Owners of private pools want the floor, walls and waterline clean without brushing and vacuuming by hand. Our consumer brand sells pool equipment through dealers and online, and has it made under contract. We need a corded, tracked pool cleaning robot that scrubs the surface and filters out what it loosens.

One person lowers it in, lifts it out full of water and empties it at the poolside without turning it over. Users will also pull it up by its cable, whatever the leaflet says. Worn scrubbing parts must be changeable at home, and the cable by a dealer. The robot should sink upright.

This is an upper-middle product. Cost matters, but a leak or a return costs us more than a better part.

The robot runs from our existing poolside supply through our floating three-core cable, which is 11 mm thick. The third core carries commands. The supply has the stop button.

| Target | Limit |
|---|---|
| Yearly volume | 20,000 |
| Size, with cable exit | at most 520 long, 470 wide, 330 mm high |
| Mass, drained | at most 11 kg |
| Supply | 28 V DC, at most 5.4 A; 100 W in ordinary cleaning |
| Surfaces | floor, walls and waterline |
| Water | chlorinated, up to 35 °C, 2.5 m deep; IP68 |
| Travel speed | at least 14 m/min |
| Water filtered | 15 m³/h with clean filters |
| Dirt held | at least 4 litres, 1 kg wet |
| Particles kept | all above 200 µm |
| Lifting load | 150 N, by the handle or by the cable |
| Safety | a 12 mm test finger can't reach the pump's blades |

**Design reasoning**

Directions: x across, y rearward, z up from the pool floor, in mm.

**1. The cases that size it**

- At 2.5 m the water presses with 0.25 bar. I size for a leak test at 0.5 bar.
- A lift of 150 N comes through the handle or the cable.
- A jammed brush puts a track motor at its current limit.
- The 5.4 A supply has to run everything at once.

**2. Filters ahead, motors behind**

Stacking the motors over the basket would give the shortest robot. But 25 of ground and floor, 137 of basket, 112 of motor box and 76 of pump duct make 350 high, over the 330 limit, and the basket could no longer lift out from above. So the basket stands in front, the motor box behind it, and a flat foam filter between them. Water enters a 184 × 26 mouth in the floor, passes both filters and leaves upward.

**3. One dry box for all three motors**

Three separately sealed motors would need extra wet connectors and three leak tests. One PC-ABS box holds both track motors, the pump motor and a 98 × 60 board. Outside pressure helps to close its cover: 273 × 101 mm × 0.025 N/mm² = 690 N onto the seal. Eighteen screws squeeze the 2.5 cord by 0.5, or 20%.

Each shaft leaves through a brass flange with a ball bearing and two lip seals, greased between. Brass also carries the pump motor's heat to the water. I estimate 19 W × 1.3 K/W = 25 K, so about 60 °C in the warmest pool, still to be tested.

**4. One motor per track, which also turns the brushes**

A brush motor would need its own current, and the supply has only 0.3 A to spare. Instead each wheel carries an internal ring gear of 54 teeth, module 2. The rear wheel's ring meets the motor's 12-tooth pinion, and every wheel drives a 16-tooth brush gear.

- Direct drive at 180 rpm would give 73 m/min, far too fast. Through 54:12 the wheel turns at 40 rpm, and 50 cogs × 8.1 mm × 40 = 16.2 m/min.
- The motor's 0.9 N m gives about 3.6 N m at the wheel after losses. I allow 0.3 N m for each brush half, which is 1.0 N m at the wheel. Two halves leave 1.6 N m, or 1.6 / 0.0645 = 25 N of pull a side. Water drag at 0.27 m/s is about 4 N in all.
- At the 5.4 N m limit the tooth force is 5.4 / 0.054 = 100 N. The acetal pinion's teeth see 100 / (2 × 11 × 0.245) = 19 MPa. Square to the 20° flank the force is 100 / cos 20° = 106 N, so the 8 mm shaft, loaded 31 mm beyond its bearing, sees 106 × 31 / 50 = 66 MPa.
- The brushes turn at 135 rpm. Their fins move at 0.68 m/s while the robot travels at 0.27 m/s, so they scrub.

The side plate carries the wheel's stub and also receives the motor flange's nose, 19.9 in a 20.0 bore. One piece thus sets the gears' centre distance. The chassis has 5.6 holes for the 4.2 screws of the motor box's feet, which are tightened afterwards.

**5. A track that tensions itself**

A sliding idler needs a guide, a spring and a lock, all in grit. I mould the TPU track 8 mm short and stretch it on. I estimate 37 N in each run, to be tested. That bends the hollow PP-GF30 stub by 74 × 17.5 = 1,300 N mm, or 2.2 MPa at its step. With the rear brush loaded, the track carries at most (5.4 − 1.0) / 0.0645 = 68 N, only 8% below the 74 N at which the return run goes slack, and TPU loses tension with time. With that brush free it could reach 84 N and slacken briefly. If an aged track then skips cogs, it must be moulded shorter.

**6. A pump that draws through the filters**

An axial impeller suits much flow at little pressure. Its lead of 40 at 2,800 rpm, over 3,060 mm² of duct, would move 20.6 m³/h without slip, so 15 m³/h allows 27% slip. At 0.05 bar that takes 21 W of the motor's 0.18 N m × 293 rad/s = 53 W.

Walls under the shell and a baffle in the lid close the hull round the filters, apart from narrow seams. The basket has moulded-in 180 µm cloth, and two 8 mm foam layers follow. A silicone flap shuts the basket's inlet when the pump stops, and three flaps in the floor drain the hull on lifting.

**7. Sinking upright and holding to a wall**

Foam floats lie beside the basket and high behind the pump. I estimate a weight in water of about 4 N. The outgoing jet presses the robot to a wall with 1,000 × 0.00417² / 0.00306 = 5.7 N. Suction at the mouth helps, but grip on smooth tile is the least certain point of the design. By the jet alone, 4 N of weight needs a friction of 4 / 5.7 = 0.7, and more where the hull emerges. If the wet tracks slip, they need a softer tread.

**8. Emptying and repair by hand**

A button with 5 mm of travel frees the tinted polycarbonate lid, and a sprung plunger lifts its edge. The basket's handle slides up 22 to make room for a hand. Each brush half wears five slit TPE rings that snap into its core and come off with the roller in place. The cable ends in a sealed plug on the motor box, so it is changed without opening the box.

**9. Cable and current**

A ribbed clamp on two posts of the motor box takes the cable's pull, 75 N per screw. The driver limits each track to 1.5 A, and the pump takes 3 A. At 24 V from 28 V that is 6 × 24 / 28 = 5.1 A. Leads from the box's cover have slack, so they are plugged in before it is closed.

**Making**

- At 20,000 a year, hulls, covers, gears and wheels are injection moulded: ABS mostly inside, ASA for most of the outer skin, acetal for sliding parts, PBT-GF30 for wheels. They need draft, even walls and few slides.
- Filter cloth, foam and floor flaps are die cut. The inlet flap is compression moulded.
- Seal flanges are turned and milled from CW602N brass, brush axles turned from 316 stainless bar.
- Motors, bearings, seals, bushes, plugs, cable gland and screws are bought.

**Assembly and service**

1. Fit flaps, scraper, sensor, side floats, axle bearers and front panel to the chassis.
2. Build and close the motor unit, leak test it, and add impeller and duct.
3. Lower it in. Pass the cable's plug through the top cover's hole and the gland's nut, plug it in and clamp the cable, then fit the handle well and both filters.
4. Fit brushes, side plates, gears, wheels, tracks and caps, then tighten the motor unit's feet.
5. Join lid, top cover and shell, slide them down the cable and fasten them with six screws. These can be reached with the tracks on.

**Check**

| Target | Verdict |
|---|---|
| 20,000 a year | not shown: moulding suits it, but cavities (for 400,000 brush rings, say), cycle and assembly times must be worked out |
| Size | met: 457 of 520 over the brushes, 420 of 470 over the wheel caps, about 295 of 330 over the strain relief |
| Mass | met: 9.7 of 11 kg |
| 5.4 A | 5.1 A with both tracks at their limit; about 5.3 A if the pump jams as well, so to be tested |
| 100 W | to be tested; all motors at their ratings draw 4.3 A × 28 V = 120 W. If ordinary cleaning takes over 100 W, the pump must be slowed or, if that costs the 15 m³/h, made more efficient |
| Floor, walls, waterline | to be tested, walls above all |
| 2.5 m, IP68, 35 °C, chlorine | to be tested, with seals and plastics soaked; the box's stress at 0.5 bar must be worked out first |
| 14 m/min | met: 16.2 |
| 15 m³/h | to be tested |
| 4 litres, 1 kg | volume met: about 4.5 litres inside, less 0.2 for the inlet; lifting 1 kg by the basket's handle and clasp to be tested |
| 200 µm | missed: the cloth holds 180 µm, but ungasketed seams of about 0.5 and the lid vent's 2 mm holes let some raw water in behind the filters. Before release, soft seals must close these seams and a one-way flap the vent's holes. The model still lacks these seals and this flap. With them fitted, the button's latch must be checked against the push of the lid's seal, and sinking too, as 0.4 litre of trapped air would cancel the 4 N of weight in water |
| 150 N lift | to be tested: the handle's pull goes through four screws into the shell and six into the chassis, the cable's through the motor box's cover and its four feet |
| 12 mm finger | met: gaps of at most 9 in the grille and about 11, narrowing to 9, at the duct's foot |
| Cost | not costed |

Still open before release:

- The open lid leans on the cable's strain relief and has no stop of its own. The top cover must get one.
- The centre of buoyancy is only about 1 mm above the centre of gravity, so upright sinking is to be tested. If it tips, foam must move higher or ballast go low.
- The flanges' material entry still says C360, which may lose zinc in chlorinated water. It must say CW602N, the flange nuts need the same, and both need a soak test.

design.py (build123d, millimetres) builds the pieces and their assembly, and ends with product, the parts list, where each made piece names the folder of its shop programs. Its other words: bodies: what moves as one, the first standing still; joins: how the copies of a body hold; joints: a tree, each at 0 in the pose drawn; after: joints that move first; holds_by: the pair that keeps a setting, or hand, or load; stops: copies that meet at the end of a range; couples: gears, screws, belts and cables; followers: pushed along until they touch; springs: their two ends; cables: drawn only; order: each copy with the way it comes from, and how far; show: about six seconds of the product at work; comes_out: pulls right out; limbs: a latch, tab or flap that bends as part of its piece; yearly: how many are made in a year; spec: the ratings, loads, sizes and flows of such a product; drives: what moves each axis; tools: tool points with their payload. Part 1 of 4:

FILE: design.py
"""Corded, tracked pool cleaning robot: 28 V, two track motors and a pump, four brush halves, a filter basket under a hinged lid."""
import math
from functools import cache

from build123d import *


# ---- Mouldings in general. x runs across, the lid button is at -y, the handle at +y.
WALL = 2.5
DRAFT = 0.6
CORNER_R, ROOT_R, SKIN_R = 1.5, 0.7, 0.6  # inside corners between walls, at the roots of ribs and bosses, and at those under a thin skin
SHUT_OFF = 5  # the lean of steel that shuts on steel
FAR = 300  # reach of a cutting body
PILOT = {2.9: 2.3, 4.2: 3.35, 6.3: 5.05}  # cored holes for thread-forming screws
CLEAR = {2.9: 3.3, 4.2: 4.6}
BOSS = {2.9: 6.2, 4.2: 8.4}
PRESS = 0.08  # by which a moulded seat is smaller than what goes into it
SPACER_D, SQUEEZE, WASHER_T = 5, 0.2, 0.8  # collars through rubber, on which a washer seats

# ---- Tracks and wheels
WHEEL_Y, WHEEL_Z = 152, 73
TRACK_X0, TRACK_X1 = 169.5, 207.5
TRACK_MID = (TRACK_X0 + TRACK_X1) / 2
BELT_IN, BELT_OUT, COG_TIP = 62.5, 67, 59.5  # radii round a wheel
COG_PITCH, WHEEL_COGS, LUGS = 8.1, 50, 50  # the pitch is taken on the line about which the track bends
TRACK_TEETH = WHEEL_COGS + round(4 * WHEEL_Y / COG_PITCH)
TRACK_HALF = WHEEL_Y - 2  # the track is moulded short, and its own stretch tensions it
WEB, GUIDE = 3, 3  # the wheel's web; the rib inside the track that runs in the wheel's groove
WHEEL_X0, WHEEL_X1, CAP_X, CAP_R = 170, 206.5, 210, 55.5
HUB_X0, HUB_X1, STUB_D, PIP_AT = 172.8, 192.8, 19.9, 6
CAP_SEAT, CAP_ARMS, CAP_ARM_R, CAP_ARM_W = 203, 4, 49, 12
PLATE_X0, PLATE_X1, PLATE_R, PLATE_RISE = 156, 167.5, 63.5, 3
PLATE_SCREWS = [(s * y, z) for s in (-1, 1) for y, z in ((116, 52), (155, 113))]
PLATE_SLOT = 1  # by which the plate's pockets and screw holes are longer than wide: plate and chassis shrink apart by up to 0.9 over their length
PLATE_SEAT, PLATE_BEAM = 163, (90, 178)  # the beams between the wheels: half length, and x of their edge
PLATE_RIBS = (-84, -28, 28, 84)  # upright ribs
STUB_RIBS = ((10, 23), (5, 12), (-5, -12))  # brace a stub against the track's pull: their height over its axis at the stub and at the nearest upright rib
STUB_SPOKES = (-90, 0, 45)  # angles of the ribs from a stub to the plate's rim
PANEL_X0, PANEL_BEVEL, PANEL_X1, PANEL_HALF, PANEL_END = 194, 204, 209, 58, 118
PANEL_SCREWS = [(s * 52, WHEEL_Z + k * 28) for s in (-1, 1) for k in (-1, 1)]

# ---- Gearing: a ring gear in each wheel, with the motor's pinion and the brush's gear inside it
MODULE, RING_TEETH, PINION_TEETH, BRUSH_TEETH, BACKLASH = 2, 54, 12, 16, 0.3
GEAR_X0, GEAR_X1 = 169, 181
DRIVE_ANGLE = 120  # from +y toward +z, about the rear wheel
DRIVE_OFFSET, BRUSH_OFFSET = (MODULE * (RING_TEETH - z) / 2 for z in (PINION_TEETH, BRUSH_TEETH))
DRIVE_Y = WHEEL_Y + DRIVE_OFFSET * math.cos(math.radians(DRIVE_ANGLE))
DRIVE_Z = WHEEL_Z + DRIVE_OFFSET * math.sin(math.radians(DRIVE_ANGLE))

# ---- Brushes
BRUSH_Z = 47.5
BRUSH_R = BRUSH_Z + 0.8  # the fins bend on the floor
BRUSH_ANGLE = math.degrees(math.asin((BRUSH_Z - WHEEL_Z) / BRUSH_OFFSET))
BRUSH_Y = WHEEL_Y + BRUSH_OFFSET * math.cos(math.radians(BRUSH_ANGLE))
DISC_R, DISC_T, BRUSH_X0, BRUSH_X1 = 33, 3.3, 1.7, 154.7
SLEEVE_X0, SLEEVE_X1, SLEEVE_R = BRUSH_X0 + DISC_T, BRUSH_X1 - DISC_T, 30.5
FINS, RINGS, FIN_GAP = 20, 5, 2.5
RING_W = (SLEEVE_X1 - SLEEVE_X0) / RINGS
CORE_D, CORE_BORE, CORE_DRAFT, CORE_KEYS, RING_STRETCH, SPIGOT = 55.5, 48.5, 0.52, 4, 1.2, 6
RING_SLIT, TAB_L, TAB_T, TAB_BARB = 1.6, 16, 3, 1.2  # a ring wraps round the core, and its two tabs snap into a slot
FLOOD_HOLES, FLOOD_D = 8, 9  # in both discs, out to the bore's wall: the roller fills as the robot sinks, and drains as it is lifted
AXLE_D, AXLE_HALF, CLIP_X, CLIP_D, CLIP_T = 8, 184.5, GEAR_X1 + 0.3, 6, 0.7
HEX_AF, HEX_X0, JOURNAL_D = 12.8, 139, 15.8
SUPPORT_T, SUPPORT_HUB, SUPPORT_SCREW_Y = 2.6, 7, 164.5

# ---- Chassis
FLOOR_Z, SHELF_Z, RIM_Z, REAR_RIM_Z = 14, 99, 150, 128
TUB_WALL, TUB_X, TUB_FRONT, TUB_REAR = 3, 154.3, -172, 188
TUB_PLAN = [(100, TUB_FRONT, 40), (TUB_X, -163, 4), (TUB_X, TUB_REAR, 4)]
TUB_SIDE = [(127, FLOOR_Z, 7), (129, 68, 18), (160, SHELF_Z, CORNER_R), (FAR, SHELF_Z), (FAR, FAR)]
TUB_RIM = [(-FAR, RIM_Z), (24, RIM_Z), (36, REAR_RIM_Z), (FAR, REAR_RIM_Z)]
MOUTH_Y, MOUTH_X, MOUTH_W, COLLAR_Z = -70, 92, 26, 32
SKIRT_SCREWS = [(s * x, MOUTH_Y + y) for s in (-1, 1) for x, y in ((112, -33), (108, 29))] + [(0, MOUTH_Y + 33)]
DRAINS, DRAIN_D = [(s * 58, 82) for s in (-1, 1)], 52
NOSE_DRAIN, NOSE_SLOTS = (85, -119.5, -87.5), 8  # half width, front and rear edge of the flap that is lowest when the robot hangs by its handle
NOSE_SCREWS = [(x, NOSE_DRAIN[2] - 6) for x in (-70, 0, 70)]
GUIDE_LOW, GUIDE_HIGH, GUIDE_PLAY, RAIL_X, RAIL_TOP, RAIL_FLARE = 33, 60, 0.8, 139, 120, 8  # ribs that lead the basket onto its collar, and the foam frame between its rails
SCRAPER_T, FLAP_T = 2, 1.5
NOSE_SLOT, NOSE_SLOT_LEAN, TONGUE_PLAY = 12, 4, 0.35  # half width of the slots that pass the motors' noses, and the shell's tongues in them
SHELL_SCREWS = [(s * 143.5, -127, 149) for s in (-1, 1)]  # reached from below, behind the front brush
REAR_SCREWS = [(s * x, 103.5) for s in (-1, 1) for x in (50, 108)]  # reached between bumper and rear brush
CURTAIN_Y, CURTAIN_T, CURTAIN_TOP, SHELF_RIB_Z = 189.4, 3.4, 172, 147  # where shell and front panel close on the chassis
FRONT_SCREWS = [(s * x, z) for s in (-1, 1) for x, z in ((45, 111), (75, 143))]
SENSOR_AT, SENSOR_EARS, SENSOR_SEAT = (-62, 34), 17, 25

# ---- Sealed motor unit
MOTOR_FACE, SHAFT_D, SHAFT_FLAT, SHAFT_OUT, SHAFT_CUT, MOTOR_PCD = 130, 8, 7, 48, 15, 28
GEARMOTOR_D, GEARMOTOR_L, PUMP_MOTOR_D, PUMP_MOTOR_L = 36, 104, 52, 92
FLANGE_D, FLANGE_FLAT, FLANGE_T, NOSE_D, NOSE_PITCH, NOSE_SEAT, NOSE_THREAD, NOSE_END = 38, 16.5, 6, 22, 1.5, 13, 23, 32
NOSE_PILOT, PILOT_PLAY, NOSE_BOSS = 20, 0.1, 31
MOTOR_HOLE, MOTOR_COUNTERBORE = 3.2, 5.8  # ISO 273 fine, so that the shank meets its hole before the head meets the counterbore, which must clear the nose
FLANGE_RECESS, FLANGE_BORE = (22.5, 2.7), 13  # the recess is loose on the motor's spigot: the bearing centres the shaft, and the screws are tightened last
RING_SEAT, RING_CORD = (25.2, 3.6), 2  # the O-ring goes in from outside, greased and over a sleeve on the thread, and lies under the nut
RING_LEAD, RING_LEAD_ANGLE = 1.2, 20  # the cone that leads it from the thread's relief onto its land (ISO 3601-2)
NOSE_RELIEF, BEARING_D, BEARING_AT, SCREW_SEAT, SHAFT_PLAY, SEAL_W = (19.6, NOSE_SEAT, 2.5), 16, 12.2, 2.8, 0.02, 7
SEALS_AT = (NOSE_END - 2 * SEAL_W - 0.5, NOSE_END - SEAL_W)  # two lip seals, packed with grease between them
BOX_WALL, BOX_X, BOX_Y0, BOX_Y1, BOX_Z0, BOX_Z1, BOX_RIM = 3, 136.5, 52, 153, 29, 138, 13.5
BOX_PLAN = [(BOX_X, BOX_Y0, 3), (BOX_X, BOX_Y1, 3)]
BOX_SIDE = [(0, BOX_Z0), (123, BOX_Z0, 6), (125, 69, 18), (184, 128), (184, FAR), (0, FAR)]
BOX_LID_T, CORD, SEAL_LINE = 3.5, 2.5, 3.3
BOX_TOP = BOX_Z1 + BOX_LID_T
BOX_SCREWS = [(s * x, y) for s in (-1, 1) for x in (25, 75, 125) for y in (BOX_Y0 - 9, BOX_Y1 + 9)] + [(s * (BOX_X + 9), y) for s in (-1, 1) for y in (62, 104, BOX_Y1)]
BOX_RIBS, COVER_RIBS = (-100, -50, 0, 50, 100), ((46, 10), (78, 10), (124, 6))  # against the water's 0.25 bar, and the test's 0.5
BOX_FEET, FOOT_HOLE = [(s * 112, y) for s in (-1, 1) for y in (64, 108)], 5.6  # the feet float until the side plates have placed the noses
BOARD_AT, BOARD_SIZE, BOARD_HOLES = (-81, 86, 41), (98, 60, 1.6), [(s * 44.5, k * 25.5) for s in (-1, 1) for k in (-1, 1)]
PLUGS = {"supply": (-41, 0), "left": (-24, 24), "right": (16, 24), "pump": (42, 4), "sensor": (28, -24)}  # connectors on the board
SUPPLY_SOCKET, SENSOR_SOCKET, PLUG_HIGH = (-97, 95), (-62, 68), 25
CLAMP_Z, CLAMP_HIGH, CLAMP_SCREW, CLAMP_EAR, CLAMP_BITE, CLAMP_POST, CLAMP_FOOT = 168, 14, 11.5, 3, 0.7, 18, 4.2
CLAMP_POSTS = [(SUPPLY_SOCKET[0], SUPPLY_SOCKET[1] + k * CLAMP_POST) for k in (1, -1)]
PUMP_Y = 88
PUMP_FACE = BOX_Z1 - FLANGE_T
IMPELLER_D, IMPELLER_HUB, BLADES, BLADE_Z, BLADE_LEAD, BLADE_ARC, BLADE_T = 62, 18, 3, 177, 40, 104, 2.2
DUCT_D, DUCT_Z0, DUCT_Z1, DUCT_BARS, DUCT_FOOT = 65, 168, 217, 20, 43
DUCT_POSTS = [(s * 34, PUMP_Y + k * 34) for s in (-1, 1) for k in (-1, 1)]

# ---- The skin. Rows of the dome: y, crown z, crease x and z, lower crease x and z, x at the ledge
LEDGE_Z, SEAM = 166, 0.4
DOME = [(-199, 197, 99, 186, 124, 171, 128), (-190, 202, 102, 191.5, 127, 173, 132), (-175, 206, 104.5, 195.5, 130, 174, 136), (-136, 216, 108, 205, 136, 178, 142),
        (-80, 226.5, 109, 214.5, 142, 184, 149), (-5, 233.5, 110, 221.5, 146, 188, 155), (40, 234, 109, 223, 146, 188, 155), (80, 234, 108, 223.5, 144, 188, 153),
        (110, 233, 107, 224, 140, 188, 148), (132, 232.5, 106, 225, 134, 189, 139.5), (150, 240, 104, 228, 128, 190, 133.5), (165, 245.5, 101, 231, 123, 190, 129),
        (178, 244.5, 97, 230, 117, 190, 122), (188, 240, 92, 226, 110, 189, 114), (197, 231, 85, 218, 100, 187, 104)]
SCOOP_AT, SCOOP_R, SCOOP_DEEP = (125.5, 90, 206), 110, 1.9  # a finger's hollow in each shoulder
# Rows of the flanks: y, ledge z, x of the ledge's edge, height of the slope below it, x beside the track
FLANK = [(-199, 160, 136, 28, 165.5), (-180, 164, 143, 27, 166.8), (-162, 165.7, 149, 26, 167.4), (-95, 165.7, 160, 24, 167.5), (0, 165.7, 164, 24, 167.5), (85, 165.7, 162, 24, 167.5),
         (115, 164, 159, 22, 167.5), (150, 157, 158, 14, 167.5), (177, 146, 160, 9, 167.5), (200, 130, 161, 7, 167.5), (213, 114, 162, 7, 167.5), (220, 94, 162, 7, 167.5)]
# Levels of the rear body: z, half width, rear y, corner radius
HUMP = [(93, 139, 220.2, 18), (113, 138.5, 220, 18), (136, 137, 203.5, 26), (165, 133, 190, 22), (205, 118, 171.5, 14)]
SHOULDER = [(148, 102), (146.6, 113), (139.4, 132), (125, 166)]  # the body shell's plan under the top cover's edge
BAND = [(-FAR, LEDGE_Z), (122, LEDGE_Z, 90), (160, 181, 60), (178, 198, 60), (215, 245)]  # the top cover's lower edge
FRONT_SEAM = ((-181, 204), (-158.5, 140))  # two points (y, z) of the seam behind the front panel
FLANK_Z, ARCH_R, LIP_Z, BUMPER_Z = 140, 68, 97, 108
OPENING = [(133, -FAR), (133, -140), (138, -115), (143, -68), (147.2, -67), (148.2, -55), (144.7, -54), (148.5, -22), (148.5, 62, 10), (118, 84, 8), (118, 108, 8), (100.5, 120, 8), (100.5, 176)]
COVER_SCREWS = [(s * x, y, z) for s in (-1, 1) for x, y, z in ((129, 97, 182), (113, 138, 192))]
REAR_FACE = Plane((0, 190, 165), (-1, 0, 0), (0, math.cos(math.radians(25)), math.sin(math.radians(25))))
WINDOW, WINDOW_DEEP = [(98, -6, 18), (101, 70)], 8  # the hand pocket, on the rear face
WELL_Y, WELL_Z0, WELL_Z1, WELL_X, WELL_DEEP = 133, 155, 183.5, 96.5, 10.7
WELL_SEAT_Y = 150
POCKET_Y, POCKET_Z = WELL_Y - 0.6, WELL_Z1 + 0.15  # the lower front edge of the pocket's wall in the top cover
WELL_SCREWS = [(s * 24, WELL_SEAT_Y) for s in (-1, 1)]
REAR_SEAM, DECK_X, DECK_Y, HANDLE_END, HANDLE_ARC, CHEEK_Y = 81, 90, 46, 196, 380, 172.5
BUMPER_RIBS = (-127, -76, -25, 25, 76, 127)
HAND_HOLE, GRIP_SCREWS, GRIP_SEAT = [(78, WELL_Y + 0.6, 8), (78, 162, 10)], [(s * 48, 176) for s in (-1, 1)], 227
CABLE_AT, PLUG_AT, SEAT_D, SEAT_Z, GLAND_HOLE = (-93, 101), (92, 120), 34, 230.5, 20.4
CABLE_D, RELIEF_HIGH, RELIEF_BEND, RELIEF_ANGLE, RELIEF_TURNS, RELIEF_HEADING, RELIEF_TAIL = 11, 24, 33, 70, 6, 182, 10
GRILLE_D, GRILLE_Z, GRILLE_VANES, GRILLE_SEAT = 66, 233.5, 8, 222
GRILLE_SCREWS = [(s * 46, PUMP_Y) for s in (-1, 1)]

# ---- Front panel and latch
FACE = [(0, -186), (104, -181), (150, -170), (172, -161)]  # the panel's face in plan
BRIM = 10
FACE_OUTLINE = [(151.8, 80), (152.3, 141, 6), (140, 157, 4), (131, 158.5, 4), (101, 182.5, 10), (50, 190.5, 300), (0, 192.5, 300)]
BEAD_OUT, BEAD_IN, BEAD_HIGH = [(123, 85), (98, 150, 18)], [(109, 85), (89, 135, 9)], 6.5
FRONT_RIBS, FRONT_Z = (-79.5, -26.5, 26.5, 79.5), 103
BUTTON_W, BUTTON_H, BUTTON_Z, BUTTON_Y, BUTTON_TRAVEL = 38, 21, 172, -187.5, 5
SLIDE_Y, HOOK_X, HOOK_Y, CATCH_Z = -173, 30, -177, 184
BUTTON_ROOT = 0.6  # the radius in its inside corners, which the lead-in of its guide clears
HOLDER_Y = SLIDE_Y + WALL + BUTTON_TRAVEL
HOLDER_SCREWS = [(s * 46, BUTTON_Z) for s in (-1, 1)]
ROD_D, RODS = 4, [(s * 19.5, BUTTON_Z) for s in (-1, 1)]  # run in the holder, so that the button can't cock
LIFTER_AT, LIFTER_TOP, LIFTER_TRAVEL = (62, HOLDER_Y + WALL / 2), 197, 8
SPRING_D, SPRING_WIRE, SPRING_FITTED, SPRING_FREE, SPRING_COILS = 9, 0.7, 19, 35, 12

# ---- Lid
HINGE_Y, HINGE_Z, HINGE_PIN, LID_OPEN = 70, 219.5, 4, 105
HINGE_X, HINGE_SCREW_Y, HINGE_SEAT, HINGE_FOOT = 95.5, 61, HINGE_Z - 4.5, 3
PIN_X, PIN_L, HINGE_PAD = DECK_X - 13, 24, HINGE_Z + HINGE_PIN / 2 + 0.12
LID_RIBS_X, LID_RIBS_Y, LID_RIB_HIGH = (-80, -40, 0, 40, 80), (-148, -120, -62, -4, 14), 4.5
LID_STUBS = [(94, -94, 124, -94), (96, -36, 128, -36), (DECK_X + 3, 41, 160, 41), (107, 50, 134, 50), (108, 50, 108, 75)]  # short ribs in each shoulder, from x, y to x, y
AIR_SLIT = 4  # in the crown of the baffle: the air under the lid passes here to the vent
LID_FIN = [(-164, 215), (-161, 192), (-156, 192), (-153, 215)]  # on each long rib, in y and z
LID_GATE, COVER_GATE, GATE_W, GATE_RELIEF = (155, 16), (152.8, 88), 10, 0.6  # lid and top cover are gated under their edges, over recesses in the shell's ledge
LID_TAB, LID_BROW = (140, 181, 185), 7  # x, lower and upper z of the tabs on the rear edge; width of the step along the front edge
HINGE_RIBS = [(73, DECK_Y + 1, 73, WELL_Y), (73, REAR_SEAM + 1, DECK_X - 1, REAR_SEAM + 1), (73, HINGE_Y - 10, DECK_X - 1, HINGE_Y - 10)]  # under the deck, from x, y to x, y
VENT_LIP = DECK_Y - 0.7
VENT_X, VENT_Y0, VENT_Y1, VENT_SEAT, VENT_TOP, ARCH = 80, 26, 42.5, 215.5, 231.5, 520
VENT_SCREWS = [(s * 92, 29) for s in (-1, 1)]

BASKET_X, BASKET_Y0, BASKET_Y1, BASKET_Z0, BASKET_Z1, BASKET_WALL, BASKET_DRAFT = 127, -151.5, -24, 25, 162, 2, 1
BASKET_STEP = ((-120, 72), (-150, 103))  # clears the front brush's bay
CHIMNEY_Z, CHIMNEY_OUT, MESH_T = 58, 2.7, 0.3
FLAP_ROOT, FLAP_OPEN = MOUTH_Y + 14, 60  # the inlet flap bends up here while the pump runs
FLAP_SCREWS = [(x, MOUTH_Y + 19.5) for x in (-84, 0, 84)]
FLAP_RIBS, FLAP_RIB_HIGH, FLAP_HINGE = range(-91, 92, 14), 6, 1  # bridge the inlet, so that the water in the lifted robot can't push the flap through
BASKET_TOP = Plane((0, -88, 198), (1, 0, 0), (0, -math.sin(math.radians(3.5)), math.cos(math.radians(3.5))))
BAR_X, BAR_HIGH, BAR_T = 50, 13, 4.5
BAR_TRAVEL, POST_D, POST_SEAT, SLEEVE_END, STOP_T = 22, 12, -1.5, -10, 1.6  # the handle pulls up until a hand fits under it
POST_END = SLEEVE_END - BAR_TRAVEL
PIPS, PIP_HIGH = [(97, -50), (105, 48)], 4.5  # on the basket's cover, under the lid's side ribs
CLASP_W, CLASP_END, BARB_W, BARB_Z, BARB_OUT = 22, 124, 16, 133, 2.5
COVER_HOOKS, HOOK_SEAT = [(s * 52, -39) for s in (-1, 1)], 196
HOOK_W, HOOK_RADII, HOOK_TIP, COVER_SWING = 12, (8.35, 11.35), 312, 62  # the hooks curve about the rear edge of the basket's rim
FRAME_Y0, FRAME_Y1, FRAME_WALL, FOAM_Y1, FOAM_T, FOAM_INSET = -14, 17, 2.2, 8, 8, 1.2
FRAME = [(143.5, FLOOR_Z + TUB_WALL, 5), (145, 164, 6), (114.5, 211, 6)]
FRAME_WINDOW, STAR_AT = [(133, 27, 2), (134, 148, 2), (106, 191, 2)], (66, 114)
GRID_Y, FOAM_Y0, GRID_BARB, SIDE_CLIPS = FRAME_Y0 + 0.3, FOAM_Y1 - 2 * FOAM_T, 1.3, (42, 138)
FLOAT_SIZE, FLOAT_AT = (90, 56, 9), (-69, 114)  # two layers a side, beside the basket, trim the nose
TOP_FLOAT = [(33, 178), (44, 178), (44, 160), (87, 160), (87, 178), (106, 178), (106, 215), (70, 215), (70, 225), (33, 226)]  # in x and z, high behind the duct, so that the robot sinks tracks down
TOP_FLOAT_T = 12  # two layers a side


# ======== Drawing aids
def tan(degrees):
    return math.tan(math.radians(degrees))


def polar(radius, degrees):
    return radius * math.cos(math.radians(degrees)), radius * math.sin(math.radians(degrees))


def both(half):
    """A symmetric outline from the corners of its right half."""
    return [*half, *((-p[0], *p[1:]) for p in reversed(half) if p[0])]


def rect(u0, u1, v0, v1, radius=0):
    return [(u0, v0, radius), (u1, v0, radius), (u1, v1, radius), (u0, v1, radius)]


def outline(corners, grow=0.0, w=0.0):
    """A closed wire at height w through corners (u, v) or (u, v, radius), moved outward by grow."""
    points = [Vector(c[0], c[1], w) for c in corners]
    sense = math.copysign(1, sum(a.X * b.Y - b.X * a.Y for a, b in zip(points, points[1:] + points[:1])))
    bends = []
    for k, (point, corner) in enumerate(zip(points, corners)):
        come, go = (point - points[k - 1]).normalized(), (points[(k + 1) % len(points)] - point).normalized()
        point = point + (come + go).cross(Vector(0, 0, sense)) * (grow / (1 + come.dot(go)))
        turn = math.atan2(come.cross(go).Z, come.dot(go))
        if len(corner) > 2 and corner[2]:
            radius = max(corner[2] + grow * math.copysign(1, turn * sense), 0.3)
            leg = radius * abs(math.tan(turn / 2))
            bends.append((point - come * leg, point + (go - come).normalized() * (math.hypot(radius, leg) - radius), point + go * leg))
        else:
            bends.append((point,))
    edges = []
    for bend, following in zip(bends, bends[1:] + bends[:1]):
        edges += [Edge.make_three_point_arc(*bend)] if len(bend) > 1 else []
        edges.append(Edge.make_line(bend[-1], following[0]))
    return Wire(edges)


def tapered(face, w0, w1, draft):
    """A face at height w0 extruded to w1, narrowing on the way by the draft."""
    way = Vector(0, 0, math.copysign(1, w1 - w0))
    solid = Solid.extrude(face, way * abs(w1 - w0))
    sides = [f for f in solid.faces() if abs(f.normal_at().Z) < 0.5]
    return solid.draft(sides, Plane((0, 0, w0), z_dir=way), draft) if draft else solid


def prism(corners, w0, w1, draft=0.0, grow=0.0, on=Plane.XY):
    """An outline extruded from w0 to w1 along the normal of a plane, narrowing on the way by the draft."""
    return tapered(Face(outline(corners, grow, w0)), w0, w1, draft).moved(on.location)


def block(x0, x1, y0, y1, z0, z1):
    return Solid.make_box(x1 - x0, y1 - y0, z1 - z0, Plane((x0, y0, z0)))


def peg(d, w0, w1, at=(0, 0), draft=DRAFT, on=Plane.XY):
    """A round boss or core pin, d across at w0 and narrowing toward w1."""
    base, high = Plane((at[0], at[1], w0), z_dir=(0, 0, w1 - w0)), abs(w1 - w0)
    return (Solid.make_cone(d / 2, d / 2 - high * tan(draft), high, base) if draft else Solid.make_cylinder(d / 2, high, base)).moved(on.location)


def bore(d, w0, w1, at=(0, 0), on=Plane.XY):
    return peg(d, w0, w1, at, 0, on)


def oblong(d, long, w0, w1, at, draft=0.0):
    """A peg that is drawn out along x by long."""
    with BuildSketch() as slot:
        SlotCenterToCenter(long, d)
    return tapered(Pos(*at, w0) * slot.face(), w0, w1, draft)


def boss(screw, end, root, at, on=Plane.XY):
    """A screw boss that widens from its end toward its root."""
    return peg(BOSS[screw], end, root, at, -DRAFT, on)


def pilot(screw, mouth, floor, at, on=Plane.XY):
    return peg(PILOT[screw], mouth, floor, at, 0.52, on)


def turned(corners):
    """A section of corners (radius, height) turned about the z axis."""
    return Solid.revolve(Face(outline(corners)).moved(Plane.XZ.location), 360, Axis.Z)


def rib(a, b, thick, w0, w1, on=Plane.XY):
    """A drafted rib from point a to point b, thick at its root w0."""
    side = Vector(b[1] - a[1], a[0] - b[0]).normalized() * (thick / 2)
    return prism([(p[0] + s * side.X, p[1] + s * side.Y) for p, s in ((a, 1), (b, 1), (b, -1), (a, -1))], w0, w1, DRAFT, on=on)


def corners_of(part, side=1):
    """The sharp edges of a body: those inside its corners (1), or outside them (-1)."""
    faces, found = {}, []
    for face in part.faces():
        for edge in face.edges():
            other = faces.setdefault(edge, face)
            if other != face and side * face.normal_at(edge @ 0.5).cross(edge % 0.5).dot(other.normal_at(edge @ 0.5)) > 0.6:
                found.append(edge)
    return ShapeList(found)


def round_roots(room, longer=0):
    """Rounds the roots of the walls, ribs or bosses that were last cut from the hollow of a cover."""
    roots = room.edges(Select.NEW)
    fillet([edge for edge in corners_of(room.part, -1) if edge in roots and edge.length > longer], SKIN_R)


def hexagon(across):
    return [polar(across / math.sqrt(3), 60 * k) for k in range(6)]


SIDE = Plane.YZ  # sketches in y and z, extruded along x
FRONT = Plane((0, 0, 0), (-1, 0, 0), (0, 1, 0))  # sketches in -x and z, extruded along y


def across(corners, grow=0.0, half=FAR):
    """A side view in y and z, extruded to both sides."""
    return prism(corners, -half, half, grow=grow, on=SIDE)


def gear_face(teeth, tip, root, play, w):
    """Involute teeth at 20 degrees, the first along +u; play thins each tooth."""
    pitch = MODULE * teeth / 2
    base = pitch * math.cos(math.radians(20))

    def half(radius):
        roll = math.acos(min(base / radius, 1))
        return math.degrees((math.pi * MODULE / 2 - play) / (2 * pitch) + tan(20) - math.radians(20) - math.tan(roll) + roll)

    low, edges = max(base, root), []
    for k in range(teeth):
        middle = 360 * k / teeth
        rise, fall = ([(*polar(r, middle + s * half(r)), w) for r in (root, low, (low + tip) / 2, tip)] for s in (-1, 1))
        edges += [Edge.make_line(*rise[:2])] if low > root else []
        edges += [Edge.make_three_point_arc(*rise[1:]), Edge.make_line(rise[3], fall[3]), Edge.make_three_point_arc(*fall[:0:-1])]
        edges += [Edge.make_line(fall[1], fall[0])] if low > root else []
        edges.append(Edge.make_line(fall[0], (*polar(root, middle + 360 / teeth - half(root)), w)))
    return Face(Wire(edges))


def spur(teeth):
    pitch = MODULE * teeth / 2
    return tapered(gear_face(teeth, pitch + MODULE, pitch - 1.25 * MODULE, BACKLASH / 2, GEAR_X0), GEAR_X0, GEAR_X1, DRAFT)


def shaft_socket(mouth, floor):
    """The room for a motor shaft with its flat toward +x."""
    return peg(SHAFT_D + 0.32, mouth, floor, draft=0.52) - prism(rect(SHAFT_FLAT - SHAFT_D / 2, 9, -9, 9), floor, mouth, 0.52)


# ======== The skin: lofted bodies from which lid, shell, top cover and front panel are cut
def evenly(rows, count):
    """Rows at even steps, on curves that pass through the given ones and never overshoot them."""
    steps = [math.hypot(b[0] - a[0], b[1] - a[1]) for a, b in zip(rows, rows[1:])]
    rates = [[(v - u) / h for u, v in zip(a, b)] for a, b, h in zip(rows, rows[1:], steps)]
    slopes = [rates[0], *([2 * p * q / (p + q) if p * q > 0 else 0 for p, q in zip(a, b)] for a, b in zip(rates, rates[1:])), rates[-1]]
    out = []
    for i in range(count):
        s, k = i * sum(steps) / (count - 1), 0
        while k < len(steps) - 1 and s > steps[k]:
            s, k = s - steps[k], k + 1
        t, h = s / steps[k], steps[k]
        out.append([(1 + 2 * t) * (1 - t) ** 2 * a + t * (1 - t) ** 2 * h * p + t * t * (3 - 2 * t) * b + t * t * (t - 1) * h * q for a, b, p, q in zip(rows[k], rows[k + 1], slopes[k], slopes[k + 1])])
    return out


def skin(rows, half_section, spans, depth, y0, y1):
    """A symmetric loft along y, depth under the outer face. half_section gives a row's points from the middle outward; spans groups them into edges."""
    wires = []
    for k, row in enumerate(rows):
        before, after = rows[max(k - 1, 0)], rows[min(k + 1, len(rows) - 1)]
        if after[0] < y0 or before[0] > y1:
            continue
        lean = math.atan2(after[1] - before[1], after[0] - before[0]) * (0.7 if row[0] > 160 or row[0] < 0 else 0)
        half = [Vector(x, row[0] + depth * math.sin(lean), z) for x, z in half_section(*row[1:])]
        ways = [(b - a).normalized() for a, b in zip(half, half[1:])]
        come, go = [Vector(-ways[0].X, 0, ways[0].Z) * -1, *ways], [*ways, ways[-1]]
        right = [p + (a + b).cross(Vector(0, -1, 0)) * (depth * math.cos(lean) / (1 + a.dot(b))) for p, a, b in zip(half, come, go)]
        left = [Vector(-p.X, p.Y, p.Z) for p in right]
        runs = [[left[1], right[0], right[1]], *([right[i] for i in span] for span in spans), [right[-1], left[-1]], *([left[i] for i in span[::-1]] for span in spans[::-1])]
        wires.append(Wire([Edge.make_spline(run, parameters=[0, 0.5, 1]) if len(run) > 2 else Edge.make_line(*run) for run in runs]))
    return Solid.make_loft(wires)


@cache
def dome(depth, y0, y1):
    def half_section(crown, x1, z1, x2, z2, x3):
        bulge = 0.035  # of the shoulder between the two creases
        return [(0, crown), (x1, z1), ((x1 + x2) / 2 + bulge * (z1 - z2), (z1 + z2) / 2 + bulge * (x2 - x1)), (x2, z2), (x3 + (x3 - x2) * 12 / (z2 - LEDGE_Z), LEDGE_Z - 12)]

    (x, y, z), (out, up) = SCOOP_AT, polar(SCOOP_R - SCOOP_DEEP, 45)
    scoops = [Solid.make_sphere(SCOOP_R + depth, Plane((s * (x + out), y, z + up), (s, 0, 1), (0, 1, 0))) for s in (-1, 1) if y0 < y < y1]
    return skin(evenly(DOME, 41), half_section, [(1, 2, 3), (3, 4)], depth, y0, y1) - scoops


@cache
def flanks(depth, y0, y1):
    def half_section(top, edge, drop, side):
        return [(0, top), (edge - 9, top), (edge, top - 2), ((edge + side) / 2 + 0.1 * (side - edge), top - 2 - drop * 0.44), (side, top - 2 - drop), (side + (top - drop - 62) * tan(DRAFT), 60)]

    return skin(evenly(FLANK, 33), half_section, [(1, 2), (2, 3, 4), (4, 5)], depth, y0, y1)


def seam_y(z):
    (y0, z0), (y1, z1) = FRONT_SEAM
    return y0 + (y1 - y0) * (z - z0) / (z1 - z0)


def before_seam(shift):
    """All that lies ahead of the front seam."""
    return across([(-FAR, 50), (seam_y(FLANK_Z) + shift, 50), (seam_y(FLANK_Z) + shift, FLANK_Z), (seam_y(260) + shift, 260), (-FAR, 260)])


def below_band(lift=0.0):
    """All that lies under the lower edge of lid and top cover."""
    return across([*BAND, (FAR, 245), (FAR, 0), (-FAR, 0)], lift)


def hump(depth):
    return Solid.make_loft([outline(both([(x, 96), (x, y, r)]), -depth * 1.08, z) for z, x, y, r in HUMP], ruled=True) & below_band(-SEAM - depth)


def hand_window(grow):
    """The bevelled frame round the hand pocket."""
    return prism(both(WINDOW), -WINDOW_DEEP - grow, 9, -60, grow * 0.27, REAR_FACE)


def wheel_arches(x):
    return [bore(2 * ARCH_R, s * x, s * FAR, (k * WHEEL_Y, WHEEL_Z), SIDE) for s in (-1, 1) for k in (-1, 1)]


def shell_skin(depth):
    shoulder = prism(both(SHOULDER), 150, 190, 12, 14 * tan(12) - depth) & below_band(-SEAM - depth)
    return flanks(depth, -190, FAR) + (hump(depth) + shoulder) - hand_window(depth)


def shell_underside():
    """What is cut from under the shell: the tracks' way, the wheel arches and the bumper's lip."""
    lip = prism(both([(FAR, 0), (FAR, LIP_Z), (147, LIP_Z, 8), (124, BUMPER_Z, 8)]), 170, FAR, on=FRONT)
    return [block(-FAR, FAR, -FAR, WHEEL_Y + 12, 0, FLANK_Z), block(-FAR, FAR, 0, 192, 0, 125), lip, *wheel_arches(PLATE_X0 - 1)[1::2]]


def pocket_mouth():
    return prism(both(WINDOW), -30, 0, grow=0.05, on=REAR_FACE)


def shell_opening():
    return prism(both(OPENING), 150, 240, -DRAFT) + pocket_mouth()


def curtain_face(z, side):
    """The y of the rear curtain's front (-1) or back (1) face."""
    return CURTAIN_Y + side * (CURTAIN_T / 2 - (CURTAIN_TOP - z) * tan(DRAFT))


def rear_holes():
    return [bore(CLEAR[4.2], CURTAIN_Y - 3, CURTAIN_Y + 3, (-x, z), FRONT) for x, z in REAR_SCREWS]


def slot_edge(side, z, play=0.0):
    """A point on the front (-1) or rear (1) edge of a motor's slot."""
    return DRIVE_Y + side * (NOSE_SLOT - play + (z - DRIVE_Z) * tan(NOSE_SLOT_LEAN)), z


def curtains():
    """Walls that come down on the chassis, so that the pump draws through the mouth and not round it."""
    x, hem = TUB_X - TUB_WALL / 2, REAR_RIM_Z - 7
    tongue = [slot_edge(k, z, TONGUE_PLAY) for k, z in ((1, REAR_RIM_Z), (1, DRIVE_Z + 6), (-1, DRIVE_Z + 6), (-1, REAR_RIM_Z))]  # fills the motor's slot
    tabs = [corner for u, z in sorted(REAR_SCREWS) for corner in ((u - 16, hem), (u - 7, z - 5.6, 3), (u + 7, z - 5.6, 3), (u + 16, hem))]
    with BuildPart() as walls:
        add([rib((s * x, -170), (s * x, CURTAIN_Y), 2.4, LEDGE_Z, DRIVE_Z) & across([*TUB_RIM[:3], *tongue[::-1], TUB_RIM[3], (FAR, FAR), (-FAR, FAR)]) for s in (-1, 1)])
        add(rib((-x - 1.5, CURTAIN_Y), (x + 1.5, CURTAIN_Y), CURTAIN_T, CURTAIN_TOP, 95) & prism([(-FAR, hem), *tabs, (FAR, hem), (FAR, FAR), (-FAR, FAR)], 180, 200, on=FRONT))
        add([bore(NOSE_D + 1.2, -FAR, FAR, (DRIVE_Y, DRIVE_Z), SIDE), before_seam(SEAM / 2), *rear_holes()], mode=Mode.SUBTRACT)
    return walls.part


def make_body_shell():
    towers = [peg(14 if y < WELL_Y else 15.6, z, 160, (x, y), -1.5) for x, y, z in COVER_SCREWS]
    towers += [rib((x, y + 6), (x, CHEEK_Y - 3), 2.8, 170, z - 3) for x, y, z in COVER_SCREWS if y > WELL_Y]
    walls = curtains()
    with BuildPart() as room:
        add(shell_skin(WALL))
        add(walls, mode=Mode.SUBTRACT)
        fillet([edge for edge in corners_of(room.part, -1) if 0 < abs(edge.center().X) - (TUB_X - TUB_WALL) < 1 and edge.center().Z > FLANK_Z and edge.length > 20], SKIN_R)  # roots of the side curtains
        add([peg(9.6, z - WALL, 150, (x, y), -1.5) for x, y, z in COVER_SCREWS])
        add([boss(4.2, z, 170, (x, y)) for x, y, z in SHELL_SCREWS], mode=Mode.SUBTRACT)
        add([rib((x + math.copysign(5.8, x), y), (math.copysign(170, x), y), 2, 176, 150) for x, y, z in COVER_SCREWS], mode=Mode.SUBTRACT)  # carry the handle's load to the flanks
        add([rib((x, y + 5.6), (x, HANDLE_END), 2.8, z + 2, 151) for x, y, z in COVER_SCREWS if y > WELL_Y], mode=Mode.SUBTRACT)  # and to the rear wall
    with BuildPart() as shell:
        add(shell_skin(0))
        add([t - below_band(-1.5) for t in towers])
        add(room.part, mode=Mode.SUBTRACT)
        add([block(*sorted((s * 156, s * FAR)), REAR_SEAM, REAR_SEAM + 1, FLANK_Z - 1, LEDGE_Z) - flanks(SEAM, 40, 120) for s in (-1, 1)], mode=Mode.SUBTRACT)  # the seam runs on down each flank
        add(shell_underside(), mode=Mode.SUBTRACT)
        add(walls & shell_skin(WALL / 2))
        add([before_seam(SEAM / 2), shell_opening()], mode=Mode.SUBTRACT)
        add([rib((x, 203), (x, 220), 2, 136, BUMPER_Z - 6) & hump(WALL / 2) for x in BUMPER_RIBS])
        fillet([edge for edge in corners_of(shell.part) if edge.length > (20 if edge.center().Y > CURTAIN_Y + 10 else 80)], SKIN_R)  # the bumper's ribs, and the long corners
        fillet([edge for edge in corners_of(shell.part) if edge.length > 19.5 and edge.center().Y > 100 and COVER_SCREWS[-1][0] + 1.5 < abs(edge.center().X) < TUB_X - 1], SKIN_R)  # round the rear towers
        add([pilot(4.2, z, z + 13, (x, y)) for x, y, z in SHELL_SCREWS], mode=Mode.SUBTRACT)
        add([bore(CLEAR[4.2], z - 4, z + 1, (x, y)) for x, y, z in COVER_SCREWS], mode=Mode.SUBTRACT)
        add([prism(rect(x - 4.5, x, y - GATE_W / 2 - 2, y + GATE_W / 2 + 2, 1), LEDGE_Z - 0.3 - GATE_RELIEF, LEDGE_Z, -SHUT_OFF) for x, y in (LID_GATE, COVER_GATE)], mode=Mode.SUBTRACT)  # clear the gates' vestiges
    return shell.part


def deck_plan():
    return prism(both([(DECK_X, DECK_Y, 2), (DECK_X, REAR_SEAM - 1.5), (FAR, REAR_SEAM - 1.5), (FAR, FAR)]), 250, 150, DRAFT, 0.3)


def before_lid_end(shift):
    """All that lies ahead of the seam behind the lid. Above the hinge the seam curves round the pins, so that it stays narrow and the lid can swing."""
    y, reach = REAR_SEAM + shift, REAR_SEAM + shift - HINGE_Y
    return across([(-FAR, 150), (y + (HINGE_Z - 150) * tan(DRAFT), 150), (y, HINGE_Z + reach * tan(30), reach), (y - 25 * tan(60), HINGE_Z + reach * tan(30) + 25), (-FAR, 250)])


def lid_room():
    """The room of the lid's two arms, beside the deck's tongue."""
    return before_lid_end(0) - prism(rect(-DECK_X, DECK_X, -2 * FAR, FAR), 260, 140, DRAFT, 0.3 + 10 * tan(DRAFT))


def deck_bevel(sink=0.0):
    """The bevel along the arched front edge of the outlet deck."""
    return block(-100, 100, DECK_Y - 3, DECK_Y + 14, 200, 250) - peg(2 * ARCH - 3, DECK_Y - 4, DECK_Y + 15, (0, 231.5 - sink - ARCH), -25, FRONT)


def handle_end(depth):
    """All that lies behind the handle's curved rear face."""
    return block(-130, 130, 160, 220, 185, 255) - peg(2 * (HANDLE_ARC - depth), 180, 260, (0, HANDLE_END + 2 - HANDLE_ARC), 3)


def hand_hole(grow=0.0):
    return prism(both(HAND_HOLE), 250, 180, DRAFT, grow)


def grille_hole():
    r = GRILLE_D / 2 + 0.3
    return turned([(0, 225), (r, 225), (r + 0.08, GRILLE_Z - 1.4), (r + 7, GRILLE_Z + 2.2), (0, GRILLE_Z + 2.2)]).translate((0, PUMP_Y, 0))


def hinge_holes():
    return [bore(HINGE_PIN - 0.05, s * (PIN_X - 1), s * (DECK_X + 5), (HINGE_Y, HINGE_Z), SIDE) for s in (-1, 1)]

def make_top_cover():
    """Outlet deck, cable seats and carrying handle."""
    span = (DECK_Y - 12, FAR)
    with BuildPart() as curtain:  # walls of the hand pocket
        add(prism(both([(WELL_X + 2, POCKET_Y, 6), (WELL_X + 2, CHEEK_Y - 1.7), (140, CHEEK_Y - 1.7), (140, CHEEK_Y)]), POCKET_Z, 250, -DRAFT))
        add(prism(both([(WELL_X + 0.2, WELL_Y + 1.4, 4), (WELL_X + 0.2, 210)]), 180, 250, DRAFT), mode=Mode.SUBTRACT)
    collar = prism(both(HAND_HOLE), 215, 250, -DRAFT, 1.8) - grip_body(-30, 0)
    with BuildPart() as apron:  # round the deck's tongue
        add(prism(both([(DECK_X + 2, DECK_Y - 2), (DECK_X + 2, REAR_SEAM - 3), (DECK_X - 2, REAR_SEAM + 5)]), 205, 240))
        add(prism(both([(DECK_X - 2.4, DECK_Y + 2.4, 1), (DECK_X - 2.4, 99)]), 200, 240, DRAFT), mode=Mode.SUBTRACT)
        add([prism(rect(*sorted((s * (DECK_X - 2), s * 160)), REAR_SEAM - 2, REAR_SEAM + 2.9), 240, 160, DRAFT) for s in (-1, 1)])  # lips along the seam
        add([rib((s * a, y0), (s * b, y1), 2, 240, 212) for s in (-1, 1) for a, y0, b, y1 in HINGE_RIBS])
        add(dome(12, *span), mode=Mode.SUBTRACT)
        add([rib((s * x, HINGE_Y - 6), (s * x, HINGE_Y + 6), thick, 232, HINGE_Z - 5.5) for s in (-1, 1) for x, thick in ((PIN_X + 1.6, 3.4), (DECK_X - 1.5, 4.8))])  # bearers of the hinge pins
        add([rib((s * LID_TAB[0], REAR_SEAM - 3), (s * LID_TAB[0], REAR_SEAM + 4), 4, 160, LID_TAB[2] + 0.6) for s in (-1, 1)], mode=Mode.SUBTRACT)
    with BuildPart() as room:
        add(dome(WALL, *span))
        add([handle_end(WALL), deck_bevel(WALL)], mode=Mode.SUBTRACT)
        fillet(corners_of(room.part, -1), WALL / 2)
        for wall in (curtain.part, collar):
            add(wall, mode=Mode.SUBTRACT)
            round_roots(room)
        add([peg(SEAT_D - 4.6, 215, SEAT_Z - 3, at) - [curtain.part, collar] for at in (CABLE_AT, PLUG_AT)])
        add(apron.part, mode=Mode.SUBTRACT)
        add(peg(GRILLE_D + 5, GRILLE_Z, GRILLE_Z - 5.5, (0, PUMP_Y)), mode=Mode.SUBTRACT)
        round_roots(room)
        add([boss(4.2, z, 230, (x, y)) for x, y, z in COVER_SCREWS], mode=Mode.SUBTRACT)
        round_roots(room)
        add([boss(2.9, GRILLE_SEAT, 240, at) for at in GRILLE_SCREWS] + [boss(2.9, GRIP_SEAT + 2.2, 250, at) for at in GRIP_SCREWS], mode=Mode.SUBTRACT)
        round_roots(room)
    with BuildPart() as cover:
        add(dome(0, *span))
        add([peg(SEAT_D, SEAT_Z, 219, at, -2) for at in (CABLE_AT, PLUG_AT)])
        add(room.part, mode=Mode.SUBTRACT)
        add(deck_plan() - lid_room(), mode=Mode.INTERSECT)
        add([below_band(), handle_end(0), deck_bevel(), hand_hole(), grille_hole()], mode=Mode.SUBTRACT)
        add([bore(GLAND_HOLE, 220, 240, at) for at in (CABLE_AT, PLUG_AT)] + hinge_holes(), mode=Mode.SUBTRACT)
        add([pilot(4.2, z, z + (16 if y < WELL_Y else 19.5), (x, y)) for x, y, z in COVER_SCREWS], mode=Mode.SUBTRACT)
        add([pilot(2.9, GRILLE_SEAT, GRILLE_SEAT + 8.2, at) for at in GRILLE_SCREWS] + [pilot(2.9, GRIP_SEAT, GRIP_SEAT + 11.5, at) for at in GRIP_SCREWS], mode=Mode.SUBTRACT)
    return cover.part


def grip_body(low, high):
    """A slab along the arched underside of the handle."""
    def section(y, crown):
        arcs = [[(-110, y, crown + h - 13), (0, y, crown + h), (110, y, crown + h - 13)] for h in (low, high)]
        return Wire([Edge.make_three_point_arc(*arcs[0]), Edge.make_line(arcs[0][2], arcs[1][2]), Edge.make_three_point_arc(*arcs[1][::-1]), Edge.make_line(arcs[1][0], arcs[0][0])])

    return Solid.extrude(Face(section(125, 236.5)), (0, 75, -16))


GRIP_PLAN = [(94.8, 164.6, 2), (94.8, 179.2, 2), (52, 189.3, 300), (0, 192.7, 300)]
GRIP_RIBS = [(76, 167.5), (64, 184)]  # half length and y


def make_handle_grip():
    """Closes the handle from below."""
    with BuildPart() as grip:
        add(grip_body(0, 2.2))
        add([peg(11, GRIP_SEAT + 2.2, 212, at, -3) - grip_body(-30, 1) for at in GRIP_SCREWS])
        add([(rib((-x, y), (x, y), 2.2, 212, 240) & grip_body(1, 9)) for x, y in GRIP_RIBS])
        fillet(corners_of(grip.part), SKIN_R)
        add(prism(both(GRIP_PLAN), 200, 240), mode=Mode.INTERSECT)
        add([peg(6.8, GRIP_SEAT, 210, at, -2) for at in GRIP_SCREWS] + [bore(CLEAR[2.9], 215, 230, at) for at in GRIP_SCREWS], mode=Mode.SUBTRACT)
    return grip.part


def well_body(grow):
    trough = prism(both([(WELL_X, WELL_Z0, 18), (WELL_X + 1.4, 230)]), 100, 200, grow=grow, on=FRONT)
    body = trough & prism(both([(120, WELL_Y + 2.2), (120, 220)]), WELL_Z1 + 5, 140, 1, grow)
    return body.fillet(CORNER_R + grow, [edge for edge in body.edges() if edge.center().Y < WELL_SEAT_Y and edge.center().Z < WELL_Z1])


def make_handle_well():
    """Floor and back of the hand pocket."""
    with BuildPart() as well:
        add(well_body(2.2))
        add([well_body(0), block(-FAR, FAR, 0, FAR, WELL_Z1, FAR), prism(rect(-FAR, FAR, -FAR, FAR), -WELL_DEEP, 60, on=REAR_FACE)], mode=Mode.SUBTRACT)
        add([bore(CLEAR[2.9], 150, 165, at) for at in WELL_SCREWS], mode=Mode.SUBTRACT)
    return well.part


def ahead_of_face(shift):
    """All that lies ahead of the front panel's curved face, moved back by shift."""
    line = [(x, y + shift, 50) for x, y in [*((-x, y) for x, y in FACE[:0:-1]), *FACE]]
    ends = [line[-1], (line[-1][0], -FAR, 50), (line[0][0], -FAR, 50), line[0]]
    return Solid.extrude(Face(Wire([Edge.make_spline(line), *(Edge.make_line(a, b) for a, b in zip(ends, ends[1:]))])), (0, 0, 200))


def front_recess(wall):
    """The hollow inside the brim, less the bead that stands in it."""
    bead = prism(both(BEAD_OUT), -176, -196, 22, 3 - wall * 1.08, FRONT) - prism(both([(BEAD_IN[0][0] + 3, 75), BEAD_IN[1]]), -175, -197, -22, wall * 1.08 - 3.5, FRONT)
    return (prism(both(FACE_OUTLINE), -160, -205, -1, wall - 0.4, FRONT) & ahead_of_face(wall)) - (bead - ahead_of_face(wall - BEAD_HIGH))


def front_skin(depth):
    return dome(depth, -FAR, -150) + flanks(depth, -FAR, -140) - ahead_of_face(depth - BRIM)


def button_outline():
    return rect(-BUTTON_W / 2, BUTTON_W / 2, BUTTON_Z - BUTTON_H / 2, BUTTON_Z + BUTTON_H / 2, 3.5)


def tub_front(z):
    return TUB_FRONT + (RIM_Z - z) * tan(DRAFT)


def make_front_panel():
    wall = 2.2
    with BuildPart() as room:
        add(front_skin(wall))
        add(front_recess(wall), mode=Mode.SUBTRACT)
        round_roots(room)
        fillet([edge for edge in corners_of(room.part, -1) if edge.length > 20 and edge.center().Y < FACE[2][1] and edge.center().Z > FRONT_Z - 10], SKIN_R)  # inside the brim
        add(prism(button_outline(), SLIDE_Y, -190, -DRAFT, 2.2, FRONT), mode=Mode.SUBTRACT)  # guides the button
        round_roots(room)
        add([boss(4.2, tub_front(z + 4.2), -195, (-x, z), FRONT) for x, z in FRONT_SCREWS], mode=Mode.SUBTRACT)
        round_roots(room, 10)
        add(rib((-170, SHELF_RIB_Z), (170, SHELF_RIB_Z), 2, -195, -158, FRONT) - tub_body(-0.3), mode=Mode.SUBTRACT)  # closes on the chassis
    with BuildPart() as panel:
        add(front_skin(0) & before_seam(-SEAM / 2))
        add(front_recess(0), mode=Mode.SUBTRACT)
        fillet([edge for edge in corners_of(panel.part) if edge in panel.edges(Select.LAST) and edge.length > 15], ROOT_R)
        add([prism([(x - 1.3, FRONT_Z), (x + 1.3, FRONT_Z), (x + 0.9, 137), (x - 0.9, 137)], -181.6, -194, 1, on=FRONT) - across([(-194, 100), (-185, 140), (-200, 140)]) for x in FRONT_RIBS])
        add(room.part, mode=Mode.SUBTRACT)
        add([across([(-FAR, 0), (0, 0), (0, FRONT_Z - 3), (-FAR, FRONT_Z + 2)]), *wheel_arches(PLATE_X0 - 1)[::2]], mode=Mode.SUBTRACT)
        add([boss(2.9, HOLDER_Y, FACE[0][1] + 2.2, (-x, z), FRONT) for x, z in HOLDER_SCREWS])
        add(prism(button_outline(), -190, SLIDE_Y + 1, -DRAFT, 0.05, FRONT), mode=Mode.SUBTRACT)
        add(prism(button_outline(), SLIDE_Y - BUTTON_ROOT, SLIDE_Y + 0.1, -45, 0.1, FRONT), mode=Mode.SUBTRACT)
        add([pilot(4.2, -170, -187.5 if z > BEAD_IN[1][1] else -183, (-x, z), FRONT) for x, z in FRONT_SCREWS] + [pilot(2.9, HOLDER_Y, -182.5, (-x, z), FRONT) for x, z in HOLDER_SCREWS], mode=Mode.SUBTRACT)
    return panel.part


def lid_notch():
    back = VENT_Y1 + 2.1
    return prism(both([(VENT_X - 6, VENT_Y0, 12), (VENT_X + 4.6, back), (DECK_X + 0.5, back), (DECK_X + 0.5, FAR)]), 150, 240, DRAFT, 0.75)


def lid_bevel(sink=0.0):
    """The bevel that leads the lid down to its vent."""
    low = VENT_TOP - 6.2 - sink
    dish = prism(both([(VENT_X - 7, VENT_Y0, 11), (VENT_X + 2.5, VENT_Y1 + 1)]), low, low + 11, -72)
    return dish - peg(2 * (ARCH + 0.3 + 40 * tan(21)), VENT_Y0 - 40, VENT_Y1 + 40, (0, VENT_TOP - sink - ARCH), 21, FRONT)


def lid_tabs():
    x, low, high = LID_TAB
    return [rib((s * x, REAR_SEAM - 9), (s * x, REAR_SEAM + 4.5), 2, high, low) for s in (-1, 1)]


def hook_windows():
    return [prism(rect(s * HOOK_X - 4, s * HOOK_X + 4, CATCH_Z - 0.2, CATCH_Z + 7), HOOK_Y - 9, HOOK_Y + 4, DRAFT, 0.15, FRONT) for s in (-1, 1)]


def make_lid():
    span, baffle = (-190, REAR_SEAM + 8), LID_RIBS_Y[-1]
    (x0, y0, _), (x1, y1, _) = top_places(PIPS)
    front, middle, rear = ((x0 + (x1 - x0) * (y - y0) / (y1 - y0), y) for y in (LID_RIBS_Y[0] - 1, FRAME_Y0 - 8, baffle))  # the side ribs run over the basket's pips
    under_ribs = dome(WALL + LID_RIB_HIGH, *span)
    with BuildPart() as ribs:
        add([rib((x, -176), (x, baffle), 2, 234, 190) for x in LID_RIBS_X])
        add([rib((s * a, u), (s * b, v), 2, 234, LEDGE_Z + 8) for s in (-1, 1) for a, u, b, v in [*LID_STUBS, (*middle, *rear)]])
        add(under_ribs, mode=Mode.SUBTRACT)
    with BuildPart() as keepers:  # hold the basket down on its collar
        add([rib((s * front[0], front[1]), (s * middle[0], middle[1]), 2, 234, 190) for s in (-1, 1)] + [rib((-front[0], LID_RIBS_Y[0]), (front[0], LID_RIBS_Y[0]), 2.2, 234, 190)])
        add([rib((x, LID_RIBS_Y[0]), (x, LID_RIBS_Y[0] + 11), 2, 234, 190) for x in LID_RIBS_X])
        add(prism(rect(-FAR, FAR, -FAR, FAR), -50, PIP_HIGH + 0.4, on=BASKET_TOP), mode=Mode.SUBTRACT)
    with BuildPart() as room:
        add(dome(WALL, *span))
        add(lid_bevel(WALL), mode=Mode.SUBTRACT)
        add(rib((-160, baffle), (160, baffle), 2.6, 236, LEDGE_Z - 2) - prism(both(FRAME), FRAME_Y0, FRAME_Y1, grow=0.5, on=FRONT), mode=Mode.SUBTRACT)  # closes on the foam frame
        round_roots(room)
        add([rib((-x, y), (x, y), 2, 234, LEDGE_Z + 8) - under_ribs for y, x in zip(LID_RIBS_Y[1:], (160, 120, 108))], mode=Mode.SUBTRACT)
        round_roots(room)
        add(ribs.part, mode=Mode.SUBTRACT)
        add([keepers.part, *(rib((x, -170), (x, -150), 2, 234, 190) & across(LID_FIN) for x in LID_RIBS_X)], mode=Mode.SUBTRACT)
        with Locations(LIFTER_AT, (-LIFTER_AT[0], LIFTER_AT[1])):  # the lifter pushes on the right one of these pegs
            add(rib((-4, 0), (4, 0), 1.8, 212, LIFTER_TOP) + rib((0, -4), (0, 4), 1.8, 212, LIFTER_TOP), mode=Mode.SUBTRACT)
        add([rib((s * HOOK_X, HOOK_Y + 2), (s * HOOK_X, HOOK_Y + 11), 1.8, 212, CATCH_Z + 11) for s in (-1, 1)], mode=Mode.SUBTRACT)  # brace the latch's eyes
        add([boss(2.9, VENT_SEAT, 235, at) for at in VENT_SCREWS] + [boss(2.9, HINGE_SEAT, 235, (s * HINGE_X, HINGE_SCREW_Y)) for s in (-1, 1)], mode=Mode.SUBTRACT)
        round_roots(room)
        add([rib((s * x, HINGE_SCREW_Y + 1), (s * x, HINGE_Y + 5), 2.2, 230, HINGE_PAD) for s in (-1, 1) for x in (HINGE_X - 2.4, HINGE_X + 2.4)], mode=Mode.SUBTRACT)  # the hinge pins bear on these
        add([rib((s * LID_TAB[0], REAR_SEAM - 9), (s * LID_TAB[0], REAR_SEAM + 2), 3, 200, LID_TAB[2] - 2) for s in (-1, 1)], mode=Mode.SUBTRACT)
    with BuildPart() as lid:
        add(dome(0, *span))
        add((before_seam(LID_BROW) & block(-100, 100, -FAR, 0, 190, 210)) - dome(SEAM, -190, -150), mode=Mode.SUBTRACT)
        add(room.part, mode=Mode.SUBTRACT)
        heel = across([(HINGE_Y - 20, LEDGE_Z - 1), (REAR_SEAM + 5, LEDGE_Z + 1.8), (REAR_SEAM + 5, LEDGE_Z - 1)])  # room to swing
        add([below_band(), heel, before_seam(SEAM), lid_notch(), lid_bevel(), block(-200, 200, 0, 200, 155, 245) - before_lid_end(-SEAM)], mode=Mode.SUBTRACT)
        add(prism(rect(-AIR_SLIT / 2, AIR_SLIT / 2, baffle - 3, baffle + 3), FRAME[2][1], 234, 1) & under_ribs, mode=Mode.SUBTRACT)
        tab = [(HOOK_Y + 0.2, CATCH_Z - 4.5), (HOOK_Y + 1.2, CATCH_Z - 4.5), (HOOK_Y + 2.9, CATCH_Z - 2), (HOOK_Y + 3.2, 203.6), (HOOK_Y - 0.2, 202.8)]
        add([(across(tab) & prism(rect(s * HOOK_X - 7, s * HOOK_X + 7, -190, -160), 170, 215, -DRAFT)) - hook_windows() for s in (-1, 1)] + lid_tabs())  # eyes for the latch
        add([pilot(2.9, VENT_SEAT, VENT_SEAT + 8.2, at) for at in VENT_SCREWS], mode=Mode.SUBTRACT)
        add([pilot(2.9, HINGE_Z - 5, HINGE_Z + 3.6, (s * HINGE_X, HINGE_SCREW_Y)) for s in (-1, 1)], mode=Mode.SUBTRACT)
    return lid.part


# ======== Running gear. These pieces are drawn with their z along the product's x.
def cog(base, tip, r0, r1):
    """A tooth across a radius: base wide at r0, tip wide at r1."""
    return [(-base / 2, r0), (base / 2, r0), (tip / 2, r1), (-tip / 2, r1)]


def round_the_loop(count):
    """Places at even steps round the track, from the top of a wheel; each has its y pointing outward."""
    straight, bend = 2 * TRACK_HALF, WHEEL_COGS * COG_PITCH / 2
    places = []
    for k in range(count):
        half, run = divmod(k * 2 * (straight + bend) / count, straight + bend)
        place = Location((TRACK_HALF - run, 0)) if run <= straight else Location((-TRACK_HALF, 0), 180 * (run - straight) / bend)
        places.append(Location((0, 0), 180 * half) * place)
    return places


def make_track():
    width = TRACK_X1 - TRACK_X0
    lug = prism(cog(5.4, 2.4, BELT_OUT - 0.5, WHEEL_Z), TRACK_X0, TRACK_X1) & across([(BELT_OUT - 1, TRACK_X0 + 0.5), (WHEEL_Z + 1, TRACK_X0 + 4), (WHEEL_Z + 1, TRACK_X1 - 4), (BELT_OUT - 1, TRACK_X1 - 0.5)], half=5)
    with BuildPart() as track:
        with BuildSketch(Plane.XY.offset(TRACK_X0)):
            SlotCenterToCenter(2 * TRACK_HALF, 2 * BELT_OUT)
            SlotCenterToCenter(2 * TRACK_HALF, 2 * BELT_IN, mode=Mode.SUBTRACT)
        extrude(amount=width)
        with BuildSketch(Plane.XY.offset(TRACK_MID)):
            SlotCenterToCenter(2 * TRACK_HALF, 2 * BELT_IN + 1)
            SlotCenterToCenter(2 * TRACK_HALF, 2 * COG_TIP - 0.2, mode=Mode.SUBTRACT)
        extrude(amount=GUIDE / 2, both=True)
        tooth = prism(cog(4.4, 2.4, BELT_IN + 0.4, COG_TIP), TRACK_X0, TRACK_X1)
        add([place * tooth for place in round_the_loop(TRACK_TEETH)] + [place * lug for place in round_the_loop(LUGS)])
    return track.part


def cog_wheel(w):
    """The wheel's outline, with a gap for each of the track's teeth."""
    corners = []
    for k in range(WHEEL_COGS):
        gap = 90 + 360 * k / WHEEL_COGS
        corners += [polar(r, gap + math.degrees(side / r)) for r, side in ((BELT_IN, -2.3), (COG_TIP - 0.3, -1.4), (COG_TIP - 0.3, 1.4), (BELT_IN, 2.3))]
    return Face(outline(corners, 0, w))


RING_ROOT = MODULE * (RING_TEETH / 2 + 1.25)
GROOVE = (TRACK_MID - GUIDE / 2 - 0.3, TRACK_MID + GUIDE / 2 + 0.3)
